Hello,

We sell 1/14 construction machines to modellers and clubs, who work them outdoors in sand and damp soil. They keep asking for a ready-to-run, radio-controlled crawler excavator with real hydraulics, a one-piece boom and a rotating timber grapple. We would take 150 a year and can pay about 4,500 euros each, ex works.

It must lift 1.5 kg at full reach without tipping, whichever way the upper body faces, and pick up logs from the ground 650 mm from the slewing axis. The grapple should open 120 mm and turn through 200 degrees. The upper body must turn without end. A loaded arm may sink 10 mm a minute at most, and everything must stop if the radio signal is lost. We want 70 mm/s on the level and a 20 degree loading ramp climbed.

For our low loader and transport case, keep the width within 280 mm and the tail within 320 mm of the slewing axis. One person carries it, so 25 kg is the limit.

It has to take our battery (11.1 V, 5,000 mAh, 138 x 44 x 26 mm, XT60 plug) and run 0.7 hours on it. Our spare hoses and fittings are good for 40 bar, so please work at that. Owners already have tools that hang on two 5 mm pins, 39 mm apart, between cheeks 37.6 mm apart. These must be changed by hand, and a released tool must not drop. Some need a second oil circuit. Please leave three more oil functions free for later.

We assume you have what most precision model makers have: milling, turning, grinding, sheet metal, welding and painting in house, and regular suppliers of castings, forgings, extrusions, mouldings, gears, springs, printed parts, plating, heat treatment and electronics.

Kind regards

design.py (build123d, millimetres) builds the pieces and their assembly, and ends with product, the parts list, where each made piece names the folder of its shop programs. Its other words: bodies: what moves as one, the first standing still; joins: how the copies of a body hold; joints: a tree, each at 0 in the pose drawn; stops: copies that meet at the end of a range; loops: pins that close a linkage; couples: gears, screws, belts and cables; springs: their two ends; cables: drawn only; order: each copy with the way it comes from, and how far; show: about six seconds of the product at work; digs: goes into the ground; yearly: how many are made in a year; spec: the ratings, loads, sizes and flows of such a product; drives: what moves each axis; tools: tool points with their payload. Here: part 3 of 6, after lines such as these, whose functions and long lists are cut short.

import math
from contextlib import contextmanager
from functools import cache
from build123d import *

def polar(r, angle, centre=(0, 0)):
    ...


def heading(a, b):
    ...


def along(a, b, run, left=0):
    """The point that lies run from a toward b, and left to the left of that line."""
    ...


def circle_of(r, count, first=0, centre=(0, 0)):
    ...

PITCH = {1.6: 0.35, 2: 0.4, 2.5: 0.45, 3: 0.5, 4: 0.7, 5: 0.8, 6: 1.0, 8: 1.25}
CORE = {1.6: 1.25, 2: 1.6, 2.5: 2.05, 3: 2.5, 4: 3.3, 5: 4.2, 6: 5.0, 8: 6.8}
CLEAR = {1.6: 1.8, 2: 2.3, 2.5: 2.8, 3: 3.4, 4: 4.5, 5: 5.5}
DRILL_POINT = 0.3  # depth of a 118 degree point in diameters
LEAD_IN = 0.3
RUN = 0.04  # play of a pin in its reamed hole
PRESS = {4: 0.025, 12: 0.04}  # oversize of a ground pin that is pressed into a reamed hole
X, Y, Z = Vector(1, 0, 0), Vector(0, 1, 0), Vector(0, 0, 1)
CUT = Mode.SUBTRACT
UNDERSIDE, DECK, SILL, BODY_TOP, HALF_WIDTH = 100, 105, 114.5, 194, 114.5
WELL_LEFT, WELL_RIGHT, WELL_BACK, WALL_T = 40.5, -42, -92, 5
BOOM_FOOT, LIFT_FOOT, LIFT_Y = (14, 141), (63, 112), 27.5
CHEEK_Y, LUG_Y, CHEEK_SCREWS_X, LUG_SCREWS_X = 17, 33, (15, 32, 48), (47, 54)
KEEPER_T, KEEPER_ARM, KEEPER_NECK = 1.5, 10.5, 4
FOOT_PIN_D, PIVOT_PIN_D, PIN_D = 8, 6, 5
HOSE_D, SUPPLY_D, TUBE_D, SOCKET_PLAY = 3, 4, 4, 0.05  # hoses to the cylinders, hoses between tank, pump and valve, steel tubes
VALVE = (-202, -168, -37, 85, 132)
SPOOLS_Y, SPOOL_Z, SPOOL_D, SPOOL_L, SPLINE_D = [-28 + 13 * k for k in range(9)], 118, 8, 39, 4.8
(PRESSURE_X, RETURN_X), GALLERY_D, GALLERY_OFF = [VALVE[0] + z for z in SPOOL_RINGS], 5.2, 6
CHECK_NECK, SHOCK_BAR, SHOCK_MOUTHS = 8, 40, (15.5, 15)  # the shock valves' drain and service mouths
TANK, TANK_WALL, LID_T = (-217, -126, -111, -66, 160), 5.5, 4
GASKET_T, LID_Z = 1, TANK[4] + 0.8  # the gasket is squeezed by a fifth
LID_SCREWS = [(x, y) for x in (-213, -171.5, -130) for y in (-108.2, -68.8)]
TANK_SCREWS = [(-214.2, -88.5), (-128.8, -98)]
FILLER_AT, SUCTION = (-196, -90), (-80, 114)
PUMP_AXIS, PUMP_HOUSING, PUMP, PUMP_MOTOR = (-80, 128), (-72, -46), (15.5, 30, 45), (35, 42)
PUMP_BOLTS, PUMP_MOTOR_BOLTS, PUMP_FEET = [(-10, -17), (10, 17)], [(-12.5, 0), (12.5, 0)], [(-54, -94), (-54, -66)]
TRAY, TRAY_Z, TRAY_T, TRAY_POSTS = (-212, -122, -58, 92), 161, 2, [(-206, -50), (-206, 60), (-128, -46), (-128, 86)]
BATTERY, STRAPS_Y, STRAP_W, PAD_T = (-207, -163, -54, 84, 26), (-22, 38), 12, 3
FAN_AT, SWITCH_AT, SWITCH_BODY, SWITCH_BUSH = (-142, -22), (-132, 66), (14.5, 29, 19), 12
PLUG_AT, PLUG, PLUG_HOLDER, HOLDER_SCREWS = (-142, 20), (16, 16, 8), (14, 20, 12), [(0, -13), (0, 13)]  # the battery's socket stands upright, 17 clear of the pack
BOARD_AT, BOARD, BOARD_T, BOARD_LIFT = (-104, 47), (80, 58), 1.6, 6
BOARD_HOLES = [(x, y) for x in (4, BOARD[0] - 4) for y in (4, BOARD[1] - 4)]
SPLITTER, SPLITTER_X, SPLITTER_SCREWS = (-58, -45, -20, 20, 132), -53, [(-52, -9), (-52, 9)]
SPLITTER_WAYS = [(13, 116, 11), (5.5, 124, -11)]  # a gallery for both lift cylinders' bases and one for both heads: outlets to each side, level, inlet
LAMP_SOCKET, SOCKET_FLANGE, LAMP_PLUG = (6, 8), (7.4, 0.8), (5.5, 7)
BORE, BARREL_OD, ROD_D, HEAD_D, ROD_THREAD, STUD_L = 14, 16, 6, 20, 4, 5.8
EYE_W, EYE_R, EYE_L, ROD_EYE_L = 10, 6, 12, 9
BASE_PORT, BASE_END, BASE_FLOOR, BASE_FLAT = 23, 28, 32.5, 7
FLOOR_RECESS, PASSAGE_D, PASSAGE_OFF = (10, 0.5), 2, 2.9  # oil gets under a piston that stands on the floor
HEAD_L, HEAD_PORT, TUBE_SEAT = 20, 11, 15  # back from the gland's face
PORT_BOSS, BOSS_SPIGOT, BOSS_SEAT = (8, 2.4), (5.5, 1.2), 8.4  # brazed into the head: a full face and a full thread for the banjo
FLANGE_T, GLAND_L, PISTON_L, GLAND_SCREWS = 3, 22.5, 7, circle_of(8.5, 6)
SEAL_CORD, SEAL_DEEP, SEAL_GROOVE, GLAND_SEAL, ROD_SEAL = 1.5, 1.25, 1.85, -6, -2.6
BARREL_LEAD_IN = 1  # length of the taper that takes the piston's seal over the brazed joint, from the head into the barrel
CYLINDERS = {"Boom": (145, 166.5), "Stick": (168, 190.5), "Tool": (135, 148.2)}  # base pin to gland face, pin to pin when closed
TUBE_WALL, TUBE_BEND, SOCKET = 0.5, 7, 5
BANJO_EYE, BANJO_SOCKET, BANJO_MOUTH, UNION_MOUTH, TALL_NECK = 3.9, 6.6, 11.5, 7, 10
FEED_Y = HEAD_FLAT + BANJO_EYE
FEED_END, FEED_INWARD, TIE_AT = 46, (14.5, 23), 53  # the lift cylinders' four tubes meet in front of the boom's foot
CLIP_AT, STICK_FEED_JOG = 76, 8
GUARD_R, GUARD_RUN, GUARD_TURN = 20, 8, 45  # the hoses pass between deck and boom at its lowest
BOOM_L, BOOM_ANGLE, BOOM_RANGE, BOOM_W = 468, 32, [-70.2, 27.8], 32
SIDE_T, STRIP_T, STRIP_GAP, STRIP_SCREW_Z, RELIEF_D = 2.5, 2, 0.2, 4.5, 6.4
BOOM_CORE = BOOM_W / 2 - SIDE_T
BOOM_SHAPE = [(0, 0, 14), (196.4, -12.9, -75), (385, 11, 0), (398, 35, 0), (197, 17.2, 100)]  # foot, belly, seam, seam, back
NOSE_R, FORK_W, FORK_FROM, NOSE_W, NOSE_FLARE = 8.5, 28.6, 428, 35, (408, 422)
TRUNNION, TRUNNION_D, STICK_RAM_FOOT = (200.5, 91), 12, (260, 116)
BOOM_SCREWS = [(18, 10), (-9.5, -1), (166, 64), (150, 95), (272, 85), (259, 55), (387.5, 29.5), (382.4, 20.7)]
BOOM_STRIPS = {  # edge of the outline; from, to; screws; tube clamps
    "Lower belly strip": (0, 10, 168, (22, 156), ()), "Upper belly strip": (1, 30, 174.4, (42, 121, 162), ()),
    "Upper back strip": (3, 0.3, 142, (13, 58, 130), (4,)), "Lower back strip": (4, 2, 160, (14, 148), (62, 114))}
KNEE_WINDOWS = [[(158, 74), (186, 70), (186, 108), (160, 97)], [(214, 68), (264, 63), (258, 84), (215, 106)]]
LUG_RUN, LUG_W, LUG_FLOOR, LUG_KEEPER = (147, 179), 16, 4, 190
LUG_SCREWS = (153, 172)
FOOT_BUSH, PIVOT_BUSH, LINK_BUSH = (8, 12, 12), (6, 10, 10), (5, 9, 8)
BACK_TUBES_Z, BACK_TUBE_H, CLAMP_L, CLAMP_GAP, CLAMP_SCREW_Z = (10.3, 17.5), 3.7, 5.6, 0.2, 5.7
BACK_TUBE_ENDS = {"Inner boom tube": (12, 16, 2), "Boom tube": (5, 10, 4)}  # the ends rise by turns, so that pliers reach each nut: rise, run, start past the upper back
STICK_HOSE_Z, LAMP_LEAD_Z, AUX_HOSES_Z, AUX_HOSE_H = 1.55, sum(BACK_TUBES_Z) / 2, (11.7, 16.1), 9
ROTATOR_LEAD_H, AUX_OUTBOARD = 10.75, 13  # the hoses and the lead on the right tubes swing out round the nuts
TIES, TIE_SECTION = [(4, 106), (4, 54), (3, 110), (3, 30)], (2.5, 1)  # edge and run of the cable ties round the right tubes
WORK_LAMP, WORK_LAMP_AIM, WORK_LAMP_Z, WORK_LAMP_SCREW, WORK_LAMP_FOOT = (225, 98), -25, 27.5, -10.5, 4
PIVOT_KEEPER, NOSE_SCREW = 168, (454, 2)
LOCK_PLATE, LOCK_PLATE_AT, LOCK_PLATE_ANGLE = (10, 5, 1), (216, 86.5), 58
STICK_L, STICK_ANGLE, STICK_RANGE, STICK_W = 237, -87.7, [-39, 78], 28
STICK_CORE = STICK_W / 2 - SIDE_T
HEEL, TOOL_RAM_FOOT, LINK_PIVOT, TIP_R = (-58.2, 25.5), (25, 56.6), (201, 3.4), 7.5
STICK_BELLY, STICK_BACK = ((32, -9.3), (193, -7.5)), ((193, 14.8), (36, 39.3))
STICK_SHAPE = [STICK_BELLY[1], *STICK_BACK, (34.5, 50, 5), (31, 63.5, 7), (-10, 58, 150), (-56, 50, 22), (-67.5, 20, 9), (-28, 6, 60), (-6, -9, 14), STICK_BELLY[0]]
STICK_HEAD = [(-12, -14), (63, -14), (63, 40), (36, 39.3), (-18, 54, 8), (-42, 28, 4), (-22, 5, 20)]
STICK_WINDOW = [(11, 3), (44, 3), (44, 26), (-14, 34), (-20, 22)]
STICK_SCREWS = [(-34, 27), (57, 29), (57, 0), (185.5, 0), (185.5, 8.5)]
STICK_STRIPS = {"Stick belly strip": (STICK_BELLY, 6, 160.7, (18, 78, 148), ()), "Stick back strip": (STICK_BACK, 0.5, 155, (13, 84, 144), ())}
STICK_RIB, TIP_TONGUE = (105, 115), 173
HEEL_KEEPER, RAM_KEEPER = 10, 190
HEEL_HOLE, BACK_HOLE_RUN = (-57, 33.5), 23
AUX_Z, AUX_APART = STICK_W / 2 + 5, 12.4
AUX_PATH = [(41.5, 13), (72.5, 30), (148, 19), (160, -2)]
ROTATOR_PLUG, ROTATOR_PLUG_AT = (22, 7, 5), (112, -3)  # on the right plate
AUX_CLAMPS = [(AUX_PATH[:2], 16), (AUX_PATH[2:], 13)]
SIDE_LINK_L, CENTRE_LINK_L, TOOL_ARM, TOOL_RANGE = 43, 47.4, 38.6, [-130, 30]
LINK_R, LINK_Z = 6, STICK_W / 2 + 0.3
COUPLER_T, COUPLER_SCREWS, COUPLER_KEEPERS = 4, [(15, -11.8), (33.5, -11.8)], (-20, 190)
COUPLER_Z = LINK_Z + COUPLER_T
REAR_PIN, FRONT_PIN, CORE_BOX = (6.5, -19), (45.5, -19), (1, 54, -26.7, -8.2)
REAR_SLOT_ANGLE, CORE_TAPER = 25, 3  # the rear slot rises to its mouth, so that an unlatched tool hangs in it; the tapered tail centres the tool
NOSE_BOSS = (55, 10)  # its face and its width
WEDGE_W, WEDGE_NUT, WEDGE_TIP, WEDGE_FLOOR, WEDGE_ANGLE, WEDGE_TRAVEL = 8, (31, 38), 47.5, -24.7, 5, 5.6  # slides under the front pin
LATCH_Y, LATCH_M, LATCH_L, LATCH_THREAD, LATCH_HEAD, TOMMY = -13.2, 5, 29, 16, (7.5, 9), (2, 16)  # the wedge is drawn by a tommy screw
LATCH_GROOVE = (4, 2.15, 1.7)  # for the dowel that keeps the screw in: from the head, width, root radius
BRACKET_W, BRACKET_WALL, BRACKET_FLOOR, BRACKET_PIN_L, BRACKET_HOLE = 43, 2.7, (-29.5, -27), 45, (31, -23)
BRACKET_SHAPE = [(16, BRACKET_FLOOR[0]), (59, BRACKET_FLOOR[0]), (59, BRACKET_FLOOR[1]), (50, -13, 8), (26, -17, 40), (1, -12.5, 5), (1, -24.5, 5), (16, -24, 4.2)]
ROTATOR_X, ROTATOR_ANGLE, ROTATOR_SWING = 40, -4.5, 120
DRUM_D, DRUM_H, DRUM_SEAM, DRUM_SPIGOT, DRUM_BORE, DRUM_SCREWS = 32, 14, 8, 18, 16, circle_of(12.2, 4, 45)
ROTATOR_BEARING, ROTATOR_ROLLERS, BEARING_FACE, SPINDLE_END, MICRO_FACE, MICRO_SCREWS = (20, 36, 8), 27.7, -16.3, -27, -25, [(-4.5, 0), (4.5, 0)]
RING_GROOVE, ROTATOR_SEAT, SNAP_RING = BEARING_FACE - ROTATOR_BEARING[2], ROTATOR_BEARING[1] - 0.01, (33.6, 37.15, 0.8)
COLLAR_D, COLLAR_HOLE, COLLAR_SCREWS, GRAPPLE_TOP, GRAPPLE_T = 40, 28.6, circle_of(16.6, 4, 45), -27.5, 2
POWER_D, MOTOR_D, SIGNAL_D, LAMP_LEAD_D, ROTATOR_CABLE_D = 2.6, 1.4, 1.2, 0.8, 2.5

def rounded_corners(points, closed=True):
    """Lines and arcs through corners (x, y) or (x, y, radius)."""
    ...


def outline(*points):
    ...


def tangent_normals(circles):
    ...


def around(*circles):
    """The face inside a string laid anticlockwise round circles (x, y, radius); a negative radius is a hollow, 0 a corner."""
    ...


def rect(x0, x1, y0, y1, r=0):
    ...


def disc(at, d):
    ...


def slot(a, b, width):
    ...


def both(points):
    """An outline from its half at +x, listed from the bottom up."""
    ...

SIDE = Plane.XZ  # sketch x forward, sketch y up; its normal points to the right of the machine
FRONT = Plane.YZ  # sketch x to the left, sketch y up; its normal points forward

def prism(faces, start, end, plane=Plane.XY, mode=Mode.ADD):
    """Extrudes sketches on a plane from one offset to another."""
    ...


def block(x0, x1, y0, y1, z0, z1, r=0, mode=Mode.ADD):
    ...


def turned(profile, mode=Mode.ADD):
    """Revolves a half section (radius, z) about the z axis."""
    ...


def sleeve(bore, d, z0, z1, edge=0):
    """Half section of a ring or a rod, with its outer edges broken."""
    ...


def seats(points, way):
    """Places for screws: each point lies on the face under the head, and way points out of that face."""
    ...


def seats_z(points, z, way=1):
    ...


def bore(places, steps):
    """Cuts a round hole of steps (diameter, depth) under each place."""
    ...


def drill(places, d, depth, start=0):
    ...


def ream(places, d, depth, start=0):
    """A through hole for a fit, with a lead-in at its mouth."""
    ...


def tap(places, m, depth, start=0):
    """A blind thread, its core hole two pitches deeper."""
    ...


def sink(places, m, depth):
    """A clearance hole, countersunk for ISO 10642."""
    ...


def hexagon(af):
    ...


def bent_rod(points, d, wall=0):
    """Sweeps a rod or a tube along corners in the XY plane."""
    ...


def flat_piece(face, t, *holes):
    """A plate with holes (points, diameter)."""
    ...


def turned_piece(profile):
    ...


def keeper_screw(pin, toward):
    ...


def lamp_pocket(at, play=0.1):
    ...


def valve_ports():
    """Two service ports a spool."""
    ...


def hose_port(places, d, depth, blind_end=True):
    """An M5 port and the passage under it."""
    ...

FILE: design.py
def tank_ports():
    """Suction and return."""
    return [*seats([(TANK[1], *SUCTION)], X), *seats([(RETURN_X, TANK[3], SPOOL_Z + GALLERY_OFF)], Y)]


def tank_drains():
    return seats([(x, TANK[3], VALVE[4] + BANJO_EYE) for x, _ in valve_ports()[:2]], Y)


def make_tank():
    x0, x1, y0, y1, top = TANK
    w = TANK_WALL
    with BuildPart() as tank:
        block(x0, x1, y0, y1, DECK, top, r=3)
        block(x0 + w, x1 - w, y0 + w, y1 - w, DECK + 4, top, r=7, mode=CUT)
        tap(seats_z(LID_SCREWS, top), 2.5, 6)
        tap(seats_z(TANK_SCREWS, DECK, -1), 3, 6)
        drill(tank_ports(), 6, w + 1)
        drill(tank_drains(), 5, w + 1)
    return tank.part


def make_tank_gasket():
    x0, x1, y0, y1, _ = TANK
    with BuildPart() as gasket:
        block(x0, x1, y0, y1, 0, GASKET_T, r=3)
        block(x0 + TANK_WALL, x1 - TANK_WALL, y0 + TANK_WALL, y1 - TANK_WALL, 0, GASKET_T, r=7, mode=CUT)
        drill(seats_z(LID_SCREWS, GASKET_T), CLEAR[2.5], GASKET_T)
    return gasket.part


def make_tank_lid():
    return flat_piece(rect(*TANK[:4], 3), LID_T, (LID_SCREWS, CLEAR[2.5]), ([FILLER_AT], 8))


def make_filler():
    high = BODY_TOP - LID_Z - LID_T
    with BuildPart() as filler:
        turned([(2.5, -LID_T), (4, -LID_T), (4, 0), (5, 0), (5, high), (6, high), (6, high + 4), (5.4, high + 4.6), (0.5, high + 4.6), (0.5, high), (2.5, high)])
    return filler.part


def make_strainer():
    return turned_piece([(1.5, -2), (3, -2), (3, 0), (4, 0), (4, 16), (0, 16), (0, 15), (1.5, 15)])


def pump_frame(x):
    return Plane((x, *PUMP_AXIS), x_dir=Y, z_dir=X).location

def make_pump_housing():
    (x0, x1), (y, z) = PUMP_HOUSING, PUMP_AXIS
    with BuildPart() as housing:
        prism(outline((y - 19, DECK), (y + 19, DECK), (y + 19, z + 23, 4), (y - 19, z + 23, 4)), x0, x1, FRONT)
        ream(seats([(x0, y, z)], -X), 16, x1 - x0)
        sink(seats([(x0, y + a, z + b) for a, b in PUMP_MOTOR_BOLTS], -X), 3, x1 - x0)
        tap(seats([(x0, y + a, z + b) for a, b in PUMP_BOLTS], -X), 3, 6)
        tap(seats_z(PUMP_FEET, DECK, -1), 3, 6)
        drill(seats_z([(x0 + 8, y)], z + 23), 5.5, 18)
    return housing.part


PUMP_PRESSURE, PUMP_RELIEF = (6, PUMP[2] / 2, -PUMP[0] / 2), (-5, 11)


def pump_ports():
    return [*seats_z([(0, SUCTION[1] - PUMP_AXIS[1]), PUMP_RELIEF], -PUMP[0], -1), *seats([PUMP_PRESSURE], Y)]


def make_pump():
    t, w, h = PUMP
    with BuildPart() as pump:
        block(-w / 2, w / 2, -h / 2, h / 2, -t, 0, r=4)
        prism(disc((0, 0), 15.95), 0, 2)
        drill(seats_z([(0, 0)], 2), 5.04, 8)
        drill(seats_z(PUMP_BOLTS, 0), CLEAR[3], t)
        drill(pump_ports()[:2], 6, 4.5)
        drill(pump_ports()[2:], 4, 4.5)
    return pump.part


def make_pump_shaft():
    with BuildPart() as shaft:
        turned(sleeve(0, 5, -5.95, 12, LEAD_IN))
        block(-3, 3, 2, 3, 4, 12, mode=CUT)
    return shaft.part


def make_pump_motor_stator():
    with BuildPart() as stator:
        r = PUMP_MOTOR[0] / 2
        turned([(2.52, 0), (r - 1, 0), (r, 1), (r, 7), (13, 7), (13, PUMP_MOTOR[1] - 6), (2.52, PUMP_MOTOR[1] - 6)])
        drill(seats_z(PUMP_MOTOR_BOLTS, 0, -1), 3, 5)
    return stator.part


def make_pump_motor_rotor():
    r, length = PUMP_MOTOR[0] / 2, PUMP_MOTOR[1]
    with BuildPart() as rotor:
        turned([(0, -13), (2.5, -13), (2.5, length - 5.9), (13.4, length - 5.9), (13.4, 7.5), (r, 7.5), (r, length - 4), (r - 5, length), (0, length)])
        block(-3, 3, 2, 3, -13, -4, mode=CUT)
    return rotor.part


def make_pump_coupling():  # the two hubs and the sliding disc are one piece
    with BuildPart() as coupling:
        turned(sleeve(5, 12, 4, 22, 0.5))
        for z in (11, 15):
            turned(sleeve(11.4, 13, z - 0.15, z + 0.15), CUT)
        drill(pump_coupling_screws(), 3, 4.5)
    return coupling.part


def pump_coupling_screws():
    return seats([(0, 6, 8), (0, 6, 18)], Y)


def make_relief_valve():
    with BuildPart() as valve:
        turned([(0, -4), (3, -4), (3, 0), (4.2, 0), (4.2, 14), (2, 14), (2, 17), (4, 17), (4, 20), (0, 20)])
        prism(hexagon(9), 0, 4)
    return valve.part


def make_pressure_gauge():  # the hollow screw turns in the eye that carries the gauge; they are one piece here
    with BuildPart() as gauge:
        turned([(0, -3.4), (3, -3.4), (3, 0), (4.5, 0), (4.5, 9), (0, 9)])
        block(-5, 5, -5, 5, 9, 19, r=1)
        prism(hexagon(8), 19, 22)
        prism(disc((0, 14), 6), -30, -5, Plane.XZ)
        prism(disc((0, 14), 23), -40, -30, Plane.XZ)
    return gauge.part


def knurled(d, z0, z1, plane=Plane.XY):
    prism(outline(*[polar(d / 2 - 0.3 * (k % 2), 15 * k) for k in range(24)]), z0, z1, plane)


def splitter_outlets():
    return seats([(SPLITTER[1], k * y, z) for y, z, _ in SPLITTER_WAYS for k in (-1, 1)], X)


def splitter_inlets():
    return seats_z([(SPLITTER_X, y) for _, _, y in SPLITTER_WAYS], SPLITTER[4])


def splitter_plugs():
    """Each gallery is drilled from the side of its inlet."""
    return [seats([(SPLITTER_X, math.copysign(SPLITTER[3], y), z)], Y * math.copysign(1, y))[0] for _, z, y in SPLITTER_WAYS]


def make_oil_splitter():
    with BuildPart() as splitter:
        block(*SPLITTER[:4], DECK, SPLITTER[4])
        for (y, z, _), inlet, plug in zip(SPLITTER_WAYS, splitter_inlets(), splitter_plugs()):
            hose_port([plug], 3, SPLITTER[3] + y + 1.5)
            hose_port([inlet], 2, SPLITTER[4] - z)
        hose_port(splitter_outlets(), 2, SPLITTER[1] - SPLITTER_X)
        tap(seats_z(SPLITTER_SCREWS, DECK, -1), 3, 5.8)
    return splitter.part


def hose_nipple(m, d):
    with BuildPart() as nipple:
        prism(disc((0, 0), m), -3.4, 0)
        prism(hexagon(7), 0, 3)
        knurled(7, 3, 10)
        bore(seats_z([(0, 0)], 10), [(d + SOCKET_PLAY, 0), (d + SOCKET_PLAY, 6), (2, 6), (2, 13.4)])
    return nipple.part


def port_plug(m):
    with BuildPart() as plug:
        turned([(0, -3.4), (m / 2, -3.4), (m / 2, 0), (m / 2 + 1, 0), (m / 2 + 1, 2), (0, 2)])
        prism(hexagon(2.5), -0.5, 2, mode=CUT)
    return plug.part


def banjo(neck, d, m=4):  # the hollow screw turns in the eye, between two sealing washers; they are one piece here
    """A swivel elbow; its hose nut or solder socket points along x."""
    half = m / 2 + 1.7
    with BuildPart() as elbow:
        prism(disc((0, 0), m), -3.3, 0)
        if neck:
            prism(disc((0, 0), m + 2), 0, neck)
        block(-half, 3.7, -half, half, neck, neck + 7.4, r=1)
        prism(disc((0, 0), 6.4), neck + 7.4, neck + 9)
        block(-0.4, 0.4, -4, 4, neck + 8.2, neck + 9, mode=CUT)
        nut = Plane((0, 0, neck + BANJO_EYE), x_dir=Y, z_dir=X)
        prism(disc((0, 0), 5), 3.7, 4.7, nut)
        knurled(7, 4.7, BANJO_MOUTH, nut)
        bore([nut.offset(BANJO_MOUTH).location], [(d + SOCKET_PLAY, 0), (d + SOCKET_PLAY, 5), (2, 5), (2, BANJO_MOUTH)])
        drill(seats_z([(0, 0)], -3.3, -1), 2, neck + 8.2)
    return elbow.part


def make_shock_valve():  # the hollow screw turns in the eye, whose arm holds the ball and its spring; they are one piece here
    """The service hose leaves along z, the drain along x."""
    drain, top = SHOCK_MOUTHS
    arm = Plane((0, 0, BANJO_EYE), x_dir=Y, z_dir=X)
    with BuildPart() as valve:
        prism(disc((0, 0), 5), -3.4, 0)
        block(-4, drain - 7.5, -4, 4, 0, 7.8, r=1)
        prism(disc((0, 0), 5), drain - 7.5, drain - 7, arm)
        knurled(7, drain - 7, drain, arm)
        prism(hexagon(7), 7.8, 10)
        knurled(7, 10, top)
        drill([arm.offset(drain).location], HOSE_D + SOCKET_PLAY, 5)
        bore(seats_z([(0, 0)], top), [(HOSE_D + SOCKET_PLAY, 0), (HOSE_D + SOCKET_PLAY, 5), (2, 5), (2, top + 3.4)])
    return valve.part


# ================================================================ Electrics
def make_battery_tray():
    with BuildPart() as tray:
        block(*TRAY, 0, TRAY_T, r=4)
        prism([rect(x - 1.2, x + 1.2, y - STRAP_W / 2 - 0.5, y + STRAP_W / 2 + 0.5, 1) for x in (BATTERY[0] - 0.5, BATTERY[1] + 0.5) for y in STRAPS_Y], 0, TRAY_T, mode=CUT)
        drill(seats_z([FAN_AT], TRAY_T), 28, TRAY_T)
        drill(seats_z([SWITCH_AT], TRAY_T), SWITCH_BUSH + 0.3, TRAY_T)
        drill(seats_z(circle_of(17, 4, 45, FAN_AT), TRAY_T), 2, TRAY_T)
        drill([Pos(*PLUG_AT) * p for p in seats_z(HOLDER_SCREWS, TRAY_T)], 2, TRAY_T)
        sink(seats_z(TRAY_POSTS, TRAY_T), 2.5, TRAY_T)
    return tray.part


def standoff(high):
    with BuildPart() as post:
        prism(hexagon(5), 0, high)
        prism(disc((0, 0), 3), -4.5, 0)
        drill(seats_z([(0, 0)], high), 2.5, 5)
    return post.part


def make_battery():
    with BuildPart() as battery:
        block(*BATTERY[:4], 0, BATTERY[4], r=3)
        fillet(battery.faces().sort_by(Axis.Z)[-1].edges(), 1.5)
    return battery.part


def make_battery_pad():
    return flat_piece(rect(*BATTERY[:4], 3), PAD_T)


def make_battery_strap():
    x0, x1, high = *BATTERY[:2], BATTERY[4] + PAD_T
    with BuildPart() as strap:
        prism(rect(x0 - 1, x1 + 1, -TRAY_T - 1, high + 1, 1), -STRAP_W / 2, STRAP_W / 2, SIDE)
        prism(rect(x0, x1, -TRAY_T, high), -STRAP_W / 2, STRAP_W / 2, SIDE, CUT)
    return strap.part


def make_fan():  # frame and rotor are one piece
    with BuildPart() as fan:
        block(-15, 15, -15, 15, 0, 10, r=3)
        drill(seats_z([(0, 0)], 10), 28, 10)
        prism([rect(-14.5, 14.5, -1, 1), rect(-1, 1, -14.5, 14.5)], 0, 1.5)
        prism(disc((0, 0), 14), 0, 9)
        prism([Rot(0, 0, a) * outline((6, -1), (13, -4), (13.3, 1), (6, 1.5)) for a in range(0, 360, 72)], 4, 6)
        drill(seats_z(circle_of(17, 4, 45), 10), CLEAR[2], 10)
    return fan.part


def make_main_switch():  # body and lever are one piece
    (wide, length, high), r = SWITCH_BODY, SWITCH_BUSH / 2
    with BuildPart() as switch:
        block(-wide / 2, wide / 2, -length / 2, length / 2, -TRAY_T - high, -TRAY_T)
        turned([(0, -TRAY_T), (r, -TRAY_T), (r, 9), (2, 9), (3, 26, 2.6), (0, 26)])
    return switch.part


def make_switch_nut():
    return flat_piece(hexagon(14), 2.4, ([(0, 0)], SWITCH_BUSH))


def xt60_section(grow=0):
    """Two bevelled corners key the plug."""
    half, side = PLUG[0] / 2 + grow, PLUG[2] / 2 + grow
    return outline(*both([(side, -half), (side, half - 2.5), (side - 2.5, half)]))


PLUG_SEAT = PLUG_HOLDER[2] + PLUG[1] / 2


def make_battery_socket():
    wide, length, high = PLUG_HOLDER
    with BuildPart() as socket:
        prism(slot(*HOLDER_SCREWS, 6), 0, 2)
        block(-wide / 2, wide / 2, -length / 2, length / 2, 0, high, r=1.5)
        prism(xt60_section(), high, PLUG_SEAT)
        prism(xt60_section(-0.9), high, PLUG_SEAT, mode=CUT)
        drill(seats_z(HOLDER_SCREWS, 2), CLEAR[2], 2)
    return socket.part


def make_battery_plug():
    with BuildPart() as plug:
        prism(xt60_section(), 0, PLUG[1] / 2)
        prism(xt60_section(-0.9), 0.3 - PLUG[1] / 2, 0)
    return plug.part


def lamp_plug_nose():
    """A flat keys the plug."""
    return disc((0, 0), 4).intersect(rect(-2, 1.4, -2, 2)).faces()[0]


def make_lamp_socket():
    (d, length), (flange, t) = LAMP_SOCKET, SOCKET_FLANGE
    with BuildPart() as socket:
        turned([(0, -length), (d / 2 - 0.4, -length), (d / 2 - 0.03, 0.4 - length), (d / 2 - 0.03, 0), (flange / 2, 0), (flange / 2, t), (0, t)])
        prism(lamp_plug_nose(), t - 5, t, mode=CUT)
    return socket.part


def make_lamp_plug():
    with BuildPart() as plug:
        turned(sleeve(0, LAMP_PLUG[0], 0, LAMP_PLUG[1], 0.4))
        prism(lamp_plug_nose(), -4.7, 0)
    return plug.part


def electronics_box(length, width, high, fins=0):
    with BuildPart() as case:
        block(-length / 2, length / 2, -width / 2, width / 2, 0, high, r=1.5)
        if fins:
            prism([rect(-length / 3, length / 3, y - 0.7, y + 0.7) for y in [width * (k + 1) / (fins + 1) - width / 2 for k in range(fins)]], high - 2, high, mode=CUT)
    return case.part


def cable_bush(bore_d, d, length):
    return turned_piece([(bore_d / 2, -length), (d / 2, -length), (d / 2, 0), (d / 2 + 0.7, 0), (d / 2 + 0.7, 0.6), (bore_d / 2, 0.6)])


def make_power_board():
    return flat_piece(rect(0, BOARD[0], 0, BOARD[1]), BOARD_T, (BOARD_HOLES, 2.7))


# ================================================================ Cylinders
def groove(r, deep, z, wide):
    return [(r, z - wide / 2), (r - deep, z - wide / 2), (r - deep, z + wide / 2), (r, z + wide / 2)]


def oil_port(places, depth):
    bore(places, [(4, 0), (4, 4.2), (CORE[4], 4.2), (CORE[4], depth), (0, depth + DRILL_POINT * CORE[4])])


def cylinder_base_section():
    r, spigot, recess, level = BARREL_OD / 2, BORE / 2 - 0.04, FLOOR_RECESS[0] / 2, BASE_FLOOR - FLOOR_RECESS[1]
    return [(0, -EYE_R), (r, -EYE_R), (r, BASE_END), (spigot, BASE_END), (spigot, BASE_FLOOR - LEAD_IN), (spigot - LEAD_IN, BASE_FLOOR), (recess, BASE_FLOOR), (recess, level), (0, level)]


def cylinder_base(port, *mounts):
    r = BARREL_OD / 2
    with BuildPart() as base:
        turned(cylinder_base_section())
        prism(outline(*both([(EYE_R, -EYE_R, EYE_R), (EYE_R, EYE_L, 3.2), (r + 2, EYE_L), (r + 2, BASE_FLOOR)])), -r, r, FRONT, Mode.INTERSECT)
        for side in (-1, 1):
            block(side * EYE_W / 2, side * r, -r, r, -EYE_R, EYE_L, mode=CUT)
        for way in (port, *mounts):
            prism(rect(-r, r, -BASE_PORT, BASE_END - BASE_PORT), 0, 2, Plane(way * BASE_FLAT + Z * BASE_PORT, x_dir=Z.cross(way), z_dir=way), CUT)
        oil_port(seats([port * BASE_FLAT + Z * BASE_PORT], port), 5.6)
        drill(seats([port * PASSAGE_OFF + Z * BASE_FLOOR], Z), PASSAGE_D, BASE_FLOOR - BASE_PORT)
        for way in mounts:  # a blind thread that only carries a fitting
            tap(seats([way * BASE_FLAT + Z * BASE_PORT], way), 4, 3.4)
        ream(seats([(EYE_W / 2, 0, 0)], X), PIN_D, EYE_W)
    return base.part


def make_cylinder_base():
    return cylinder_base(Y)


def make_tool_cylinder_base():
    return cylinder_base(-X, X)


def barrel(name):
    length = CYLINDERS[name][0] - TUBE_SEAT - BASE_END
    return turned_piece([(BORE / 2, 0), (BARREL_OD / 2, 0), (BARREL_OD / 2, length), (BORE / 2 + LEAD_IN, length), (BORE / 2, length - BARREL_LEAD_IN)])


def make_boom_barrel():
    return barrel("Boom")


def make_stick_barrel():
    return barrel("Stick")


def make_tool_barrel():
    return barrel("Tool")


def cylinder_head_section():
    r, seat, bore_r = HEAD_D / 2, BARREL_OD / 2 + 0.04, BORE / 2
    return [(seat, -HEAD_L), (r - 1, -HEAD_L), (r, 1 - HEAD_L), (r, -FLANGE_T), (bore_r + LEAD_IN, -FLANGE_T), (bore_r, -FLANGE_T - 0.8), (bore_r, -TUBE_SEAT), (seat, -TUBE_SEAT)]


def make_cylinder_head():
    with BuildPart() as head:
        turned(cylinder_head_section())
        bore(seats([(0, HEAD_D / 2, -HEAD_PORT)], Y), [(PORT_BOSS[0] + 0.08, 0), (PORT_BOSS[0] + 0.08, HEAD_D / 2 - BOSS_SEAT)])
        drill(seats([(0, BOSS_SEAT, -HEAD_PORT)], Y), BOSS_SPIGOT[0] + 0.1, 4)  # its inner edge is rounded off for the piston's seal to pass
        tap(seats_z(GLAND_SCREWS, -FLANGE_T), 1.6, 3.8)
    return head.part


def port_boss_section():
    (d, high), (spigot, deep) = PORT_BOSS, BOSS_SPIGOT
    return [(2, -deep), (spigot / 2, -deep), (spigot / 2, 0), (d / 2, 0), (d / 2, high - 0.2), (d / 2 - 0.2, high), (2, high)]


def make_port_boss():
    return turned_piece(port_boss_section())


def gland_section():
    r, rod, neck = BORE / 2 - 0.025, ROD_D / 2, BORE / 2 - 1.6
    return [(rod + LEAD_IN, -GLAND_L), (neck, -GLAND_L), (neck, -9), (r - LEAD_IN, -9), (r, LEAD_IN - 9), *groove(r, SEAL_DEEP - 0.025, GLAND_SEAL, SEAL_GROOVE), (r, -FLANGE_T), (HEAD_D / 2, -FLANGE_T),
            (HEAD_D / 2, -LEAD_IN), (HEAD_D / 2 - LEAD_IN, 0), (rod, 0), *groove(rod, -SEAL_DEEP, ROD_SEAL, SEAL_GROOVE)[::-1], (rod, LEAD_IN - GLAND_L)]


def make_gland():
    with BuildPart() as gland:
        turned(gland_section())
        drill(seats_z(GLAND_SCREWS, 0), CLEAR[1.6], FLANGE_T)
    return gland.part


def piston(d, thread, length, deep, wide):
    r = d / 2 - 0.025
    return turned_piece([(thread / 2, 0), (r - LEAD_IN, 0), (r, LEAD_IN), *groove(r, deep - 0.025, length / 2, wide), (r, length - LEAD_IN), (r - LEAD_IN, length), (thread / 2, length)])


def make_piston():
    return piston(BORE, ROD_THREAD, PISTON_L, SEAL_DEEP, SEAL_GROOVE)


def stud(m, length, d):
    """Half section of a rod's threaded end, from its tip up to the shoulder at z = 0."""
    root, relief = m / 2 - 0.7 * PITCH[m], 1.3
    return [(0, -length), (root, -length), (m / 2, m / 2 - root - length), (m / 2, -relief), (root, -relief), (root, 0), (d / 2 - LEAD_IN, 0), (d / 2, 0.8)]


def rod_length(name):
    return CYLINDERS[name][1] - ROD_EYE_L - BASE_FLOOR - PISTON_L


def rod(name):
    end = stud(ROD_THREAD, STUD_L, ROD_D - RUN)
    return turned_piece([*end, *[(r, rod_length(name) - z) for r, z in end[::-1]]])


def make_boom_rod():
    return rod("Boom")


def make_stick_rod():
    return rod("Stick")


def make_tool_rod():
    return rod("Tool")


def make_rod_eye():
    with BuildPart() as eye:
        prism(around((0, 0, EYE_R), (-6.4, -7, -3), (-3.4, -ROD_EYE_L, 0), (3.4, -ROD_EYE_L, 0), (6.4, -7, -3)), -EYE_W / 2, EYE_W / 2, FRONT)
        ream(seats([(EYE_W / 2, 0, 0)], X), PIN_D, EYE_W)
        drill(seats_z([(0, 0)], -ROD_EYE_L, -1), ROD_THREAD, ROD_EYE_L - 0.6)
    return eye.part


# ================================================================ Oil tubes and pins
def head_socket(name):
    return CYLINDERS[name][0] - HEAD_PORT - BANJO_SOCKET


BASE_SOCKET = BASE_PORT + BANJO_SOCKET
TUBES = {
    "Lift head tube": [(head_socket("Boom"), 0), (101, 0), (75, FEED_INWARD[1]), (FEED_END, FEED_INWARD[1])],
    "Lift base tube": [(BASE_SOCKET, 0), (80, 0), (80, FEED_INWARD[0]), (FEED_END, FEED_INWARD[0])],
    "Stick feed tube": [(head_socket("Stick"), 0), (68, 0), (56, STICK_FEED_JOG), (FEED_END - 2, STICK_FEED_JOG)],
    "Tool feed tube": [(head_socket("Tool"), 0), (BASE_SOCKET, 0)],
}


def tube_corners(name):
    first, *corners, last = TUBES[name]
    radius = FEED_INWARD[0] / 2 if name == "Lift base tube" else TUBE_BEND
    return [first, *[p if len(p) > 2 else (*p, radius) for p in corners], last]


def oil_tube(name):
    with BuildPart() as tube:
        bent_rod(tube_corners(name), TUBE_D, TUBE_WALL)
    return tube.part


def make_lift_head_tube():
    return oil_tube("Lift head tube")


def make_lift_base_tube():
    return oil_tube("Lift base tube")


def make_stick_feed_tube():
    return oil_tube("Stick feed tube")


def make_tool_feed_tube():
    return oil_tube("Tool feed tube")


def make_tube_tie():
    return flat_piece(rect(FEED_INWARD[0] - 4.2, FEED_INWARD[1] + 4.2, -4.2, 4.2, 2), 4, ([(w, 0) for w in FEED_INWARD], TUBE_D + 0.1))


def make_feed_clip():
    with BuildPart() as clip:
        prism([disc((0, 0), BARREL_OD + 3.4), rect(-4, 4, 0, FEED_Y + 2, 1.5), rect(-3, 3, -BARREL_OD / 2 - 4, 0, 1)], 0, 5)
        prism([disc((0, 0), BARREL_OD + 0.2), slot((0, FEED_Y), (0, FEED_Y + 5), TUBE_D + 0.2)], 0, 5, mode=CUT)
    return clip.part


def hose_to_tube(length):
    """The passage of a fitting, from its sleeve nut to the socket that the tube is soldered in."""
    hose_end, tube_seat = HOSE_D + SOCKET_PLAY, TUBE_D + SOCKET_PLAY
    bore(seats_z([(0, 0)], length), [(hose_end, 0), (hose_end, 5), (2, 5), (2, length), (tube_seat, length), (tube_seat, length + SOCKET)])


def make_tube_union():
    with BuildPart() as union:
        prism(hexagon(6), -SOCKET, -1.5)
        prism(disc((0, 0), 5.6), -1.5, 0)
        knurled(7, 0, 7)
        hose_to_tube(7)
    return union.part


def make_quick_coupling():
    with BuildPart() as coupling:
        turned([(0, -SOCKET), (3, -SOCKET), (3, -1), (4, -1), (4, 2), (3.6, 2), (3.6, 9), (4, 9), (4, 11), (3, 11), (3, 12), (3.8, 12), (3.8, 15), (2.8, 15), (2.8, 17), (0, 17)])
        prism(hexagon(7), -SOCKET, -2)
        knurled(8.2, 2, 9)
        knurled(7, 17, 22)
        hose_to_tube(22)
    return coupling.part


def make_double_banjo():
    neck = FEED_Y - BASE_FLAT - BANJO_EYE
    with BuildPart() as pair:
        add([banjo(neck, TUBE_D), Pos(0, 0, neck + 8.4) * banjo(0, HOSE_D)])
        drill(seats_z([(0, 0)], 0), 2, neck + 13, -neck - 13)
    return pair.part


def guard_path():
    corner = (GUARD_RUN + GUARD_R * math.tan(math.radians(GUARD_TURN / 2)), 0)
    return [(0, 0), (*corner, GUARD_R), polar(corner[0] - GUARD_RUN + 1, GUARD_TURN, corner)]


def make_guarded_union():
    path = rounded_corners(guard_path(), closed=False)
    with BuildPart() as guard:
        add(Plane((-6.9, 0, 0), x_dir=Y, z_dir=X) * make_tube_union())
        bent_rod(guard_path(), 5.2, 0.5)
        add([Solid.make_cylinder(3.2, 1.1, Plane(path @ (k / 13), z_dir=path % (k / 13))) - Solid.make_cylinder(2.35, 1.1, Plane(path @ (k / 13), z_dir=path % (k / 13))) for k in range(13)])
    return guard.part


def kept_pin(d, length):
    """A pivot pin with a neck that is soft-soldered into its keeper."""
    r, neck = (d - RUN) / 2, (KEEPER_NECK - RUN) / 2
    return turned_piece([(0, -length), (r - 0.4, -length), (r, 0.4 - length), (r, 0), (neck, 0), (neck, KEEPER_T + 0.3), (neck - 0.4, KEEPER_T + 0.7), (0, KEEPER_T + 0.7)])


def make_keeper():
    with BuildPart() as keeper:
        prism(around((0, 0, 4.8), (KEEPER_ARM, 0, 3.4)), 0, KEEPER_T)
        drill(seats_z([(0, 0)], KEEPER_T), KEEPER_NECK, KEEPER_T)
        sink(seats_z([(KEEPER_ARM, 0)], KEEPER_T), 2, KEEPER_T)
    return keeper.part


def tapped_pin(d, length):
    with BuildPart() as pin:
        turned(sleeve(0, d, -length / 2, length / 2, LEAD_IN))
        tap([*seats_z([(0, 0)], length / 2), *seats_z([(0, 0)], -length / 2, -1)], 3, 6.3)
    return pin.part


# ================================================================ Box girders: side plates and strips, screwed to blocks
def edge_of(shape, k):
    normal = tangent_normals(shape)[k]
    return tuple(polar(c[2], normal, c) for c in (shape[k], shape[(k + 1) % len(shape)]))


def on_edge(edge, run, z=0, high=0):
    """A place on a girder's face: x along the edge, z out of the girder."""
    return Plane((*along(*edge, run, -high), z), x_dir=Vector(*polar(1, heading(*edge))), z_dir=Vector(*polar(1, heading(*edge) - 90))).location


def pairs_on(edge, runs, high=0, z=STRIP_SCREW_Z):
    return [on_edge(edge, run, side * z, high) for run in runs for side in (-1, 1)]


def side_seats(points, half):
    return [*seats_z(points, half), *seats_z(points, -half, -1)]


def girder_strip(half, start, end, screws, clamps):
    with BuildPart() as strip:
        block(start, end, 0.05 - half, half - 0.05, -STRIP_T, 0)
        sink(seats_z([(x, k * STRIP_SCREW_Z) for x in screws for k in (-1, 1)], 0), 2, STRIP_T)
        if clamps:
            drill(seats_z([(x, k * CLAMP_SCREW_Z) for x in clamps for k in (-1, 1)], 0), 2, STRIP_T)
    return strip.part


def girder_block(face, half, strips, screws):
    """A block between the side plates, with relieved ledges and threads for the strips that lie on it."""
    prism(face, -half, half)
    for edge, start, end, runs, _ in strips:
        a, b = start - STRIP_GAP, end + STRIP_GAP
        prism(outline(along(*edge, a, -1), along(*edge, b, -1), along(*edge, b, STRIP_T), along(*edge, a, STRIP_T)), -half - SIDE_T, half + SIDE_T, mode=CUT)
        prism([disc(along(*edge, run, STRIP_T), RELIEF_D) for run in (a + RELIEF_D / 2, b - RELIEF_D / 2)], -half - SIDE_T, half + SIDE_T, mode=CUT)
        tap(pairs_on(edge, runs, -STRIP_T), 2, 4.6)
    tap(side_seats(screws, half), 2.5, 4.3)


def girder_side(face, screws, side, *holes):
    """A side plate; side is 1 for the right one."""
    with BuildPart() as plate:
        prism(face, 0, side * SIDE_T)
        sink(seats_z(screws, side * SIDE_T, side), 2.5, SIDE_T)
        for points, d in holes:
            drill(seats_z(points, side * SIDE_T, side), d, SIDE_T)
    return plate.part


def part_of(face, *corners):
    return face.intersect(outline(*corners)).faces()[0]


# ================================================================ Boom
def boom_edge(k):
    return edge_of(BOOM_SHAPE, k)


def boom_strips():
    return [(boom_edge(k), *rest) for k, *rest in BOOM_STRIPS.values()]


def boom_block(*corners):
    """Corners are (edge, run) on the outline, or points outside it."""
    zone = [along(*boom_edge(c[1]), c[2], -3) if c[0] == "edge" else c for c in corners]
    girder_block(part_of(around(*BOOM_SHAPE), *zone), BOOM_CORE, boom_strips(), BOOM_SCREWS)


def boom_side(side):
    return girder_side(around(*BOOM_SHAPE), BOOM_SCREWS, side, ([(0, 0)], FOOT_PIN_D + 0.5), ([TRUNNION], TRUNNION_D + 0.2), ([polar(WORK_LAMP_SCREW, WORK_LAMP_AIM, WORK_LAMP), LOCK_PLATE_AT], 2))


def make_left_boom_plate():
    return boom_side(-1)


def make_right_boom_plate():
    return boom_side(1)


def make_lower_belly_strip():
    return girder_strip(BOOM_CORE, *BOOM_STRIPS["Lower belly strip"][1:])


def make_upper_belly_strip():
    return girder_strip(BOOM_CORE, *BOOM_STRIPS["Upper belly strip"][1:])


def make_upper_back_strip():
    return girder_strip(BOOM_CORE, *BOOM_STRIPS["Upper back strip"][1:])


def make_lower_back_strip():
    return girder_strip(BOOM_CORE, *BOOM_STRIPS["Lower back strip"][1:])


def make_boom_foot():
    with BuildPart() as foot:
        boom_block(("edge", 0, 30), ("edge", 4, 140), (-30, 20), (-10, -30))
        ream(seats_z([(0, 0)], BOOM_CORE), FOOT_BUSH[1], 2 * BOOM_CORE)
    return foot.part


def knee_top():
    x, y, r = BOOM_SHAPE[4]
    return (x + 1, y + r), (x - 1, y + r)


def make_boom_knee():
    with BuildPart() as knee:
        boom_block(("edge", 0, 148), (196, 20), ("edge", 1, 51), ("edge", 3, 122), (200, 150), ("edge", 4, 22))
        prism([outline(*[(*p, 6.5) for p in window]) for window in KNEE_WINDOWS], -BOOM_CORE, BOOM_CORE, mode=CUT)
        ream(seats_z([TRUNNION], BOOM_CORE), TRUNNION_D, 2 * BOOM_CORE)
        tap([on_edge(boom_edge(3), run) for run in LUG_SCREWS], 3, 6.8)
        tap(pairs_on(knee_top(), [1], z=CLAMP_SCREW_Z), 2, 3.4)
    return knee.part


def make_boom_rib():
    with BuildPart() as rib:
        boom_block(("edge", 1, 116), ("edge", 1, 126), ("edge", 3, 53), ("edge", 3, 63))
    return rib.part


def make_boom_nose():
    half, flank = NOSE_W / 2, [(380, BOOM_W / 2), (NOSE_FLARE[0], BOOM_W / 2), (NOSE_FLARE[1], NOSE_W / 2), (BOOM_L + 20, NOSE_W / 2)]
    with BuildPart() as nose:
        prism(around(BOOM_SHAPE[2], (BOOM_L, 0, NOSE_R), BOOM_SHAPE[3]), -half, half)
        prism(outline(*[(x, -z) for x, z in flank], *flank[::-1]), -40, 20, Plane.XZ, Mode.INTERSECT)
        boom_block(("edge", 1, 154), (400, 0), (410, 40), ("edge", 3, 21))
        prism(rect(FORK_FROM, BOOM_L + 20, -FORK_W / 2, FORK_W / 2, 6.5), -40, 20, Plane.XZ, CUT)
        ream(seats_z([(BOOM_L, 0)], half), PIVOT_PIN_D, NOSE_W)
        drill([*seats_z([keeper_screw((BOOM_L, 0), PIVOT_KEEPER)], half), *seats_z([NOSE_SCREW], -half, -1)], 2, half - FORK_W / 2)
    return nose.part


def make_ram_lug():
    (front, rear), half, gap = LUG_RUN, LUG_W / 2, EYE_W / 2 + 0.1
    eye, screw = (on_edge(boom_edge(3), 0).inverse() * Pos(*p) for p in (STICK_RAM_FOOT, keeper_screw(STICK_RAM_FOOT, LUG_KEEPER)))
    eye, screw = eye.position, screw.position
    with BuildPart() as lug:
        prism(around((front, 0, 0), (rear, 0, 0), (rear - 3, LUG_FLOOR + 4, 3), (eye.X, eye.Z, 6.5), (front, LUG_FLOOR, 0)), -half, half, SIDE)
        block(front, rear, -gap, gap, LUG_FLOOR, 30, mode=CUT)
        sink(seats_z([(run, 0) for run in LUG_SCREWS], LUG_FLOOR), 3, LUG_FLOOR)
        ream(seats([eye + Y * half], Y), PIN_D, LUG_W)
        drill(seats([screw - Y * half], -Y), 2, half - gap)
    return lug.part


def make_trunnion():
    r, journal, shoulder, end = (TRUNNION_D + PRESS[TRUNNION_D]) / 2, (PIN_D - RUN) / 2, LIFT_Y - EYE_W / 2 - 0.1, LIFT_Y + EYE_W / 2 + 0.1
    half = [(r, shoulder - 0.5), (r - 0.5, shoulder), (journal, shoulder), (journal, end - LEAD_IN), (journal - LEAD_IN, end), (0, end)]
    with BuildPart() as trunnion:
        turned([*[(x, -z) for x, z in half[::-1]], *half])
        tap(side_seats([(0, 0)], end), 3, 6.3)
    return trunnion.part


def back_tube(rise, run, start):
    lower, upper, (*centre, r) = boom_edge(4), boom_edge(3), BOOM_SHAPE[4]
    a, b, h = heading(*upper) - 90, heading(*lower) % 360 - 90, BACK_TUBE_H
    knee = polar((r + h) / math.cos(math.radians(b - a) / 2), (a + b) / 2, centre)
    foot = [along(*lower, 146, -h - rise), along(*lower, 137, -h - rise), along(*lower, 137 - run, -h)]
    return [*foot, (*knee, r + h), along(*upper, -start, -h), along(*upper, -start - run, -h - rise), along(*upper, -27, -h - rise)]


TUBES |= {name: back_tube(*ends) for name, ends in BACK_TUBE_ENDS.items()}


def back_tube_at(z):
    return list(BACK_TUBE_ENDS)[BACK_TUBES_Z.index(abs(z))]


def make_inner_boom_tube():
    return oil_tube("Inner boom tube")


def make_boom_tube():
    return oil_tube("Boom tube")


def clamp_half(tubes, high, screws, *ways):
    with BuildPart() as clamp:
        block(-CLAMP_L / 2, CLAMP_L / 2, min(tubes) - 3, max(tubes) + 3, 0, high - CLAMP_GAP / 2, r=1.5)
        prism([*[disc((y, high), TUBE_D) for y in tubes], *ways], -CLAMP_L, CLAMP_L, FRONT, CUT)
        sink(seats_z([(0, y) for y in screws], 0, -1), 2, high)
    return clamp.part


def make_boom_tube_clamp():
    hoses = slot((-STICK_HOSE_Z, BACK_TUBE_H), (STICK_HOSE_Z, BACK_TUBE_H), HOSE_D + 0.05)  # to the stick cylinder
    lamp_leads = [disc((k * LAMP_LEAD_Z, BACK_TUBE_H), 1.7) for k in (-1, 1)]
    return clamp_half([k * z for z in BACK_TUBES_Z for k in (-1, 1)], BACK_TUBE_H, (-CLAMP_SCREW_Z, CLAMP_SCREW_Z), hoses, *lamp_leads)

def make_cable_tie():
    wide, t = TIE_SECTION
    inner, outer = ((z, AUX_HOSE_H, HOSE_D / 2 + 0.05) for z in AUX_HOSES_Z)
    bundle = [*[(z, BACK_TUBE_H, TUBE_D / 2) for z in BACK_TUBES_Z], outer, (LAMP_LEAD_Z, ROTATOR_LEAD_H, ROTATOR_CABLE_D / 2 + 0.05), inner]
    with BuildPart() as tie:
        prism(around(*[(z, h, r + t) for z, h, r in bundle]), -wide / 2, wide / 2, FRONT)
        prism(around(*bundle), -wide / 2, wide / 2, FRONT, CUT)
    return tie.part


def make_work_lamp_housing():
    middle = WORK_LAMP_Z - BOOM_W / 2
    with BuildPart() as housing:
        block(WORK_LAMP_SCREW - 3.5, -1, -3.5, 3.5, 0, WORK_LAMP_FOOT, r=1.5)
        prism(rect(-4.6, 4.6, 3, 2 * middle - 3, 2.5), -7, 0, FRONT)
        prism(Pos(0, middle) * Rot(0, 0, 90) * lamp_pocket((0, 0)), -2, 0, FRONT, CUT)
        drill(seats([(0, 0, middle)], X), 2.2, 7)
        drill(seats_z([(WORK_LAMP_SCREW, 0)], WORK_LAMP_FOOT), CLEAR[2], WORK_LAMP_FOOT)
    return housing.part


def make_lock_plate():
    length, wide, t = LOCK_PLATE
    return flat_piece(rect(-length / 2, length / 2, -wide / 2, wide / 2, 1), t, ([(0, 0)], CLEAR[2]))


def make_foot_pin():
    return kept_pin(FOOT_PIN_D, 2 * (CHEEK_Y + WALL_T))


def make_lift_pin():
    return kept_pin(PIN_D, LUG_Y + WALL_T - CHEEK_Y)


def make_lug_pin():
    return kept_pin(PIN_D, LUG_W)


def make_pivot_pin():
    return kept_pin(PIVOT_PIN_D, NOSE_W)


# ================================================================ Stick
def aux_clamp_screws():
    return [along(*leg, run, -AUX_APART / 2) for leg, run in AUX_CLAMPS]


STICK_KEEPERS = [keeper_screw(HEEL, HEEL_KEEPER), keeper_screw(TOOL_RAM_FOOT, RAM_KEEPER)]


def stick_side(side):
    return girder_side(outline(*STICK_SHAPE), STICK_SCREWS, side, ([(0, 0)], PIVOT_PIN_D + 0.5), ([HEEL, TOOL_RAM_FOOT], PIN_D), ([*STICK_KEEPERS, *aux_clamp_screws()], 2), ([HEEL_HOLE], 1.5))


def make_left_stick_plate():
    return stick_side(-1)


def make_right_stick_plate():
    return stick_side(1)


def make_stick_belly_strip():
    return girder_strip(STICK_CORE, *STICK_STRIPS["Stick belly strip"][1:])


def make_stick_back_strip():
    with BuildPart() as strip:
        add(girder_strip(STICK_CORE, *STICK_STRIPS["Stick back strip"][1:]))
        drill(seats_z([(BACK_HOLE_RUN, 0)], 0), 2.5, STRIP_T)
    return strip.part


def stick_block(*corners):
    girder_block(part_of(outline(*STICK_SHAPE), *corners), STICK_CORE, STICK_STRIPS.values(), STICK_SCREWS)


def across_stick(x0, x1):
    return (x0, -20), (x1, -20), (x1, 50), (x0, 50)


def make_stick_head():
    with BuildPart() as head:
        stick_block(*STICK_HEAD)
        prism(outline(*[(*p, 4.5) for p in STICK_WINDOW]), -STICK_CORE, STICK_CORE, mode=CUT)
        ream(seats_z([(0, 0)], STICK_CORE), PIVOT_BUSH[1], 2 * STICK_CORE)
    return head.part


def make_stick_rib():
    with BuildPart() as rib:
        stick_block(*across_stick(*STICK_RIB))
    return rib.part


def make_stick_tip():
    half = STICK_W / 2
    with BuildPart() as tip:
        prism(around((*STICK_BELLY[1], 0), (STICK_L, 0, TIP_R), (*STICK_BACK[0], 0)), -half, half)
        stick_block(*across_stick(TIP_TONGUE, STICK_L))
        ream(seats_z([LINK_PIVOT, (STICK_L, 0)], half), LINK_BUSH[1], STICK_W)
    return tip.part


def make_stick_pin():
    return kept_pin(PIN_D, STICK_W)


def make_eye_spacer():
    return turned_piece(sleeve(PIN_D + 0.1, 9, 0, STICK_CORE - EYE_W / 2 - 0.2))


TUBES["Outer stick tube"] = AUX_PATH
TUBES["Inner stick tube"] = [along(*leg, run, -AUX_APART) for (leg, _), runs in zip(AUX_CLAMPS, ((5, 39.5), (1.5, 24.2))) for run in runs]


def make_outer_stick_tube():
    return oil_tube("Outer stick tube")


def make_inner_stick_tube():
    return oil_tube("Inner stick tube")


def make_stick_tube_clamp():
    return clamp_half((-AUX_APART / 2, AUX_APART / 2), AUX_Z - STICK_W / 2, (0,))


def make_rotator_plug():
    return flat_piece(rect(-ROTATOR_PLUG[0] / 2, ROTATOR_PLUG[0] / 2, -ROTATOR_PLUG[1] / 2, ROTATOR_PLUG[1] / 2, 0.6), ROTATOR_PLUG[2])


# ================================================================ Tool linkage
def make_side_link():
    shape = around((0, 0, LINK_R), (9, -19.5, -15), (SIDE_LINK_L - 9, -19.5, -15), (SIDE_LINK_L, 0, LINK_R), (SIDE_LINK_L - 9, 19.5, -15), (9, 19.5, -15))
    return flat_piece(shape, SIDE_T, ([(0, 0), (SIDE_LINK_L, 0)], PIN_D))


def make_centre_link():
    half, gap, end = STICK_W / 2, EYE_W / 2 + 0.2, CENTRE_LINK_L
    with BuildPart() as link:
        prism(around((0, 0, LINK_R), (5.3, -7.7, -3.2), (end - 5.3, -7.7, -3.2), (end, 0, LINK_R), (end - 5.3, 7.7, -3.2), (5.3, 7.7, -3.2)), -half, half)
        for side in (-1, 1):
            prism(rect(7.5, end - 7.5, 4 - half, half - 4, 2.7), side * 2.5, side * LINK_R, Plane.XZ, CUT)
        prism([rect(end - 7.2, end + 20, -gap, gap, 1.6), slot((15, 0), (end - 15, 0), 7)], -10, 10, Plane.XZ, CUT)
        ream(seats_z([(0, 0), (CENTRE_LINK_L, 0)], half), PIN_D, STICK_W)
    return link.part


def make_link_pin():
    return tapped_pin(PIN_D - RUN, 2 * (LINK_Z + SIDE_T))


# ================================================================ Quick coupler
def coupler_cheek(side):
    with BuildPart() as cheek:
        prism(around((0, 0, 7), (13, -12.5, 3.8), (40, -11.5, 4.5), (TOOL_ARM, 0, 7), (TOOL_ARM / 2, 24, -22)), 0, side * COUPLER_T)
        ream(seats_z([(0, 0), (TOOL_ARM, 0)], side * COUPLER_T, side), PIN_D, COUPLER_T)
        sink(seats_z(COUPLER_SCREWS, side * COUPLER_T, side), 3, COUPLER_T)
        if side < 0:
            drill(seats_z([keeper_screw(p, a) for p, a in zip(((0, 0), (TOOL_ARM, 0)), COUPLER_KEEPERS)], 0), 2, COUPLER_T)
    return cheek.part


def make_left_coupler_cheek():
    return coupler_cheek(-1)


def make_right_coupler_cheek():
    return coupler_cheek(1)


def latch_seat():
    return seats([(NOSE_BOSS[0], LATCH_Y, 0)], X)


def latch_dowel_seat():
    back, _, root = LATCH_GROOVE
    return seats([(NOSE_BOSS[0] - back, CORE_BOX[3], root + TOMMY[0] / 2 + 0.05)], Y)


def make_coupler_core():
    x0, x1, low, high = CORE_BOX
    r, (face, wide), half, back = PIN_D / 2 + 0.05, NOSE_BOSS, WEDGE_W / 2 + 0.1, WEDGE_NUT[0] - WEDGE_TRAVEL
    with BuildPart() as core:
        prism(outline((x0, low + 1.5, 1), (x0 + 8, low), (x1, low), (x1, high - 5, 2), (x1 - 6, high), (x0 + 5, high), (x0, high - 3, 1)), -LINK_Z, LINK_Z)
        prism(outline((x1 - 8, high), (x1 - 8, high - wide - 2), (x1, high - wide - 2), (face, high - wide), (face, high)), -wide / 2, wide / 2)
        prism([around((*REAR_PIN, r), (*polar(10, 180 - REAR_SLOT_ANGLE, REAR_PIN), r + 0.4)), around((*FRONT_PIN, r), (FRONT_PIN[0] - 0.9, low - 2, r + 1))], -LINK_Z, LINK_Z, mode=CUT)
        prism([outline((x0, k * (LINK_Z - CORE_TAPER)), (REAR_PIN[0], k * LINK_Z), (x0, k * LINK_Z)) for k in (-1, 1)], -high, -low, Plane.XZ, CUT)
        prism([rect(back, FRONT_PIN[0] + 0.5, -half, half, 2.6), slot((back + 2.6, -half), (back + 2.6, half), 5.2)], -high, -WEDGE_FLOOR, Plane.XZ, CUT)  # for the wedge, its rear stop relieved
        tap(side_seats(COUPLER_SCREWS, LINK_Z), 3, 6.8)
        drill(latch_seat(), LATCH_M + 0.1, face - FRONT_PIN[0] + 2)
        drill(latch_dowel_seat(), TOMMY[0] - 0.02, high - low)
    return core.part


def wedge_thread():
    return seats([(WEDGE_NUT[1], LATCH_Y, 0)], X)


def make_latch_wedge():
    (x0, x1), slope, top = WEDGE_NUT, math.tan(math.radians(WEDGE_ANGLE)), CORE_BOX[3] - 1
    under_pin = lambda x: (x, FRONT_PIN[1] - PIN_D / 2 / math.cos(math.radians(WEDGE_ANGLE)) + (FRONT_PIN[0] - x) * slope)
    with BuildPart() as wedge:
        prism(outline((x0, WEDGE_FLOOR), (WEDGE_TIP, WEDGE_FLOOR), (*under_pin(WEDGE_TIP), 1), (*under_pin(x1), 2.6), (x1, top), (x0, top)), -WEDGE_W / 2, WEDGE_W / 2)
        drill(wedge_thread(), LATCH_M, x1 - x0)
    return wedge.part


def latch_screw_section():
    (d, high), (back, wide, root), r = LATCH_HEAD, LATCH_GROOVE, LATCH_M / 2
    return [*stud(LATCH_M, LATCH_L, d)[:3], *groove(r, r - root, -back, wide), (r, 0), (d / 2, 0), (d / 2, high - LEAD_IN), (d / 2 - LEAD_IN, high), (0, high)]


def make_latch_screw():
    with BuildPart() as screw:
        turned(latch_screw_section())
        drill(seats([(LATCH_HEAD[0] / 2, 0, LATCH_HEAD[1] - 2.5)], X), TOMMY[0] - 0.02, LATCH_HEAD[0])
    return screw.part


def make_bracket_spacer():
    return turned_piece(sleeve(PIN_D + 0.1, 8, 0, BRACKET_W / 2 - BRACKET_WALL - LINK_Z - 0.2, LEAD_IN))


def make_coupler_pin():
    return kept_pin(PIN_D, 2 * COUPLER_Z)


def rotator_frame():
    return Plane((ROTATOR_X, BRACKET_FLOOR[0], 0), x_dir=X, z_dir=Y).location


def make_head_bracket():
    half, floor = BRACKET_W / 2, BRACKET_FLOOR[1] - BRACKET_FLOOR[0]
    with BuildPart() as bracket:
        prism(outline(*BRACKET_SHAPE), -half, half)
        block(-5, 65, BRACKET_FLOOR[1], 0, BRACKET_WALL - half, half - BRACKET_WALL, mode=CUT)
        ream(seats_z([REAR_PIN, FRONT_PIN], half), PIN_D - 0.02, BRACKET_W)
        drill(seats_z([BRACKET_HOLE], half), 3.5, BRACKET_W)
        drill([rotator_frame() * Pos(0, 0, floor)], DRUM_SPIGOT, floor)
        sink([rotator_frame() * p for p in seats_z(DRUM_SCREWS, floor)], 2.5, floor)
    return bracket.part


# ================================================================ Rotator
def sector(inner, outer, half, middle=0):
    a, b = ([polar(r, middle + k * half) for k in (-1, 0, 1)] for r in (inner, outer))
    return Face(Wire([Edge.make_three_point_arc(*a), Edge.make_line(a[2], b[2]), Edge.make_three_point_arc(*b), Edge.make_line(b[0], a[0])]))


LUG_END = GRAPPLE_TOP - GRAPPLE_T + 0.3


def drum_section():
    r, spindle, spigot, room = DRUM_D / 2, ROTATOR_BEARING[0] / 2, DRUM_SPIGOT / 2 - 0.03, DRUM_BORE / 2
    nose = [(2.1, LUG_END), (spindle - 1, LUG_END), (spindle - 0.3, LUG_END + 0.7), (spindle - 0.3, SPINDLE_END), (spindle, SPINDLE_END + LEAD_IN)]
    return [*nose, *groove(spindle, 0.5, RING_GROOVE - 0.65, 1.3), (spindle, BEARING_FACE), (spindle + 1.5, BEARING_FACE), (spindle + 1.5, -DRUM_H),
            (r - LEAD_IN, -DRUM_H), (r, LEAD_IN - DRUM_H), *groove(r, 0.3, -DRUM_SEAM, 0.5), (r, 0), (spigot, 0), (spigot, 1.5), (room, 1.5), (room, MICRO_FACE), (2.1, MICRO_FACE)]
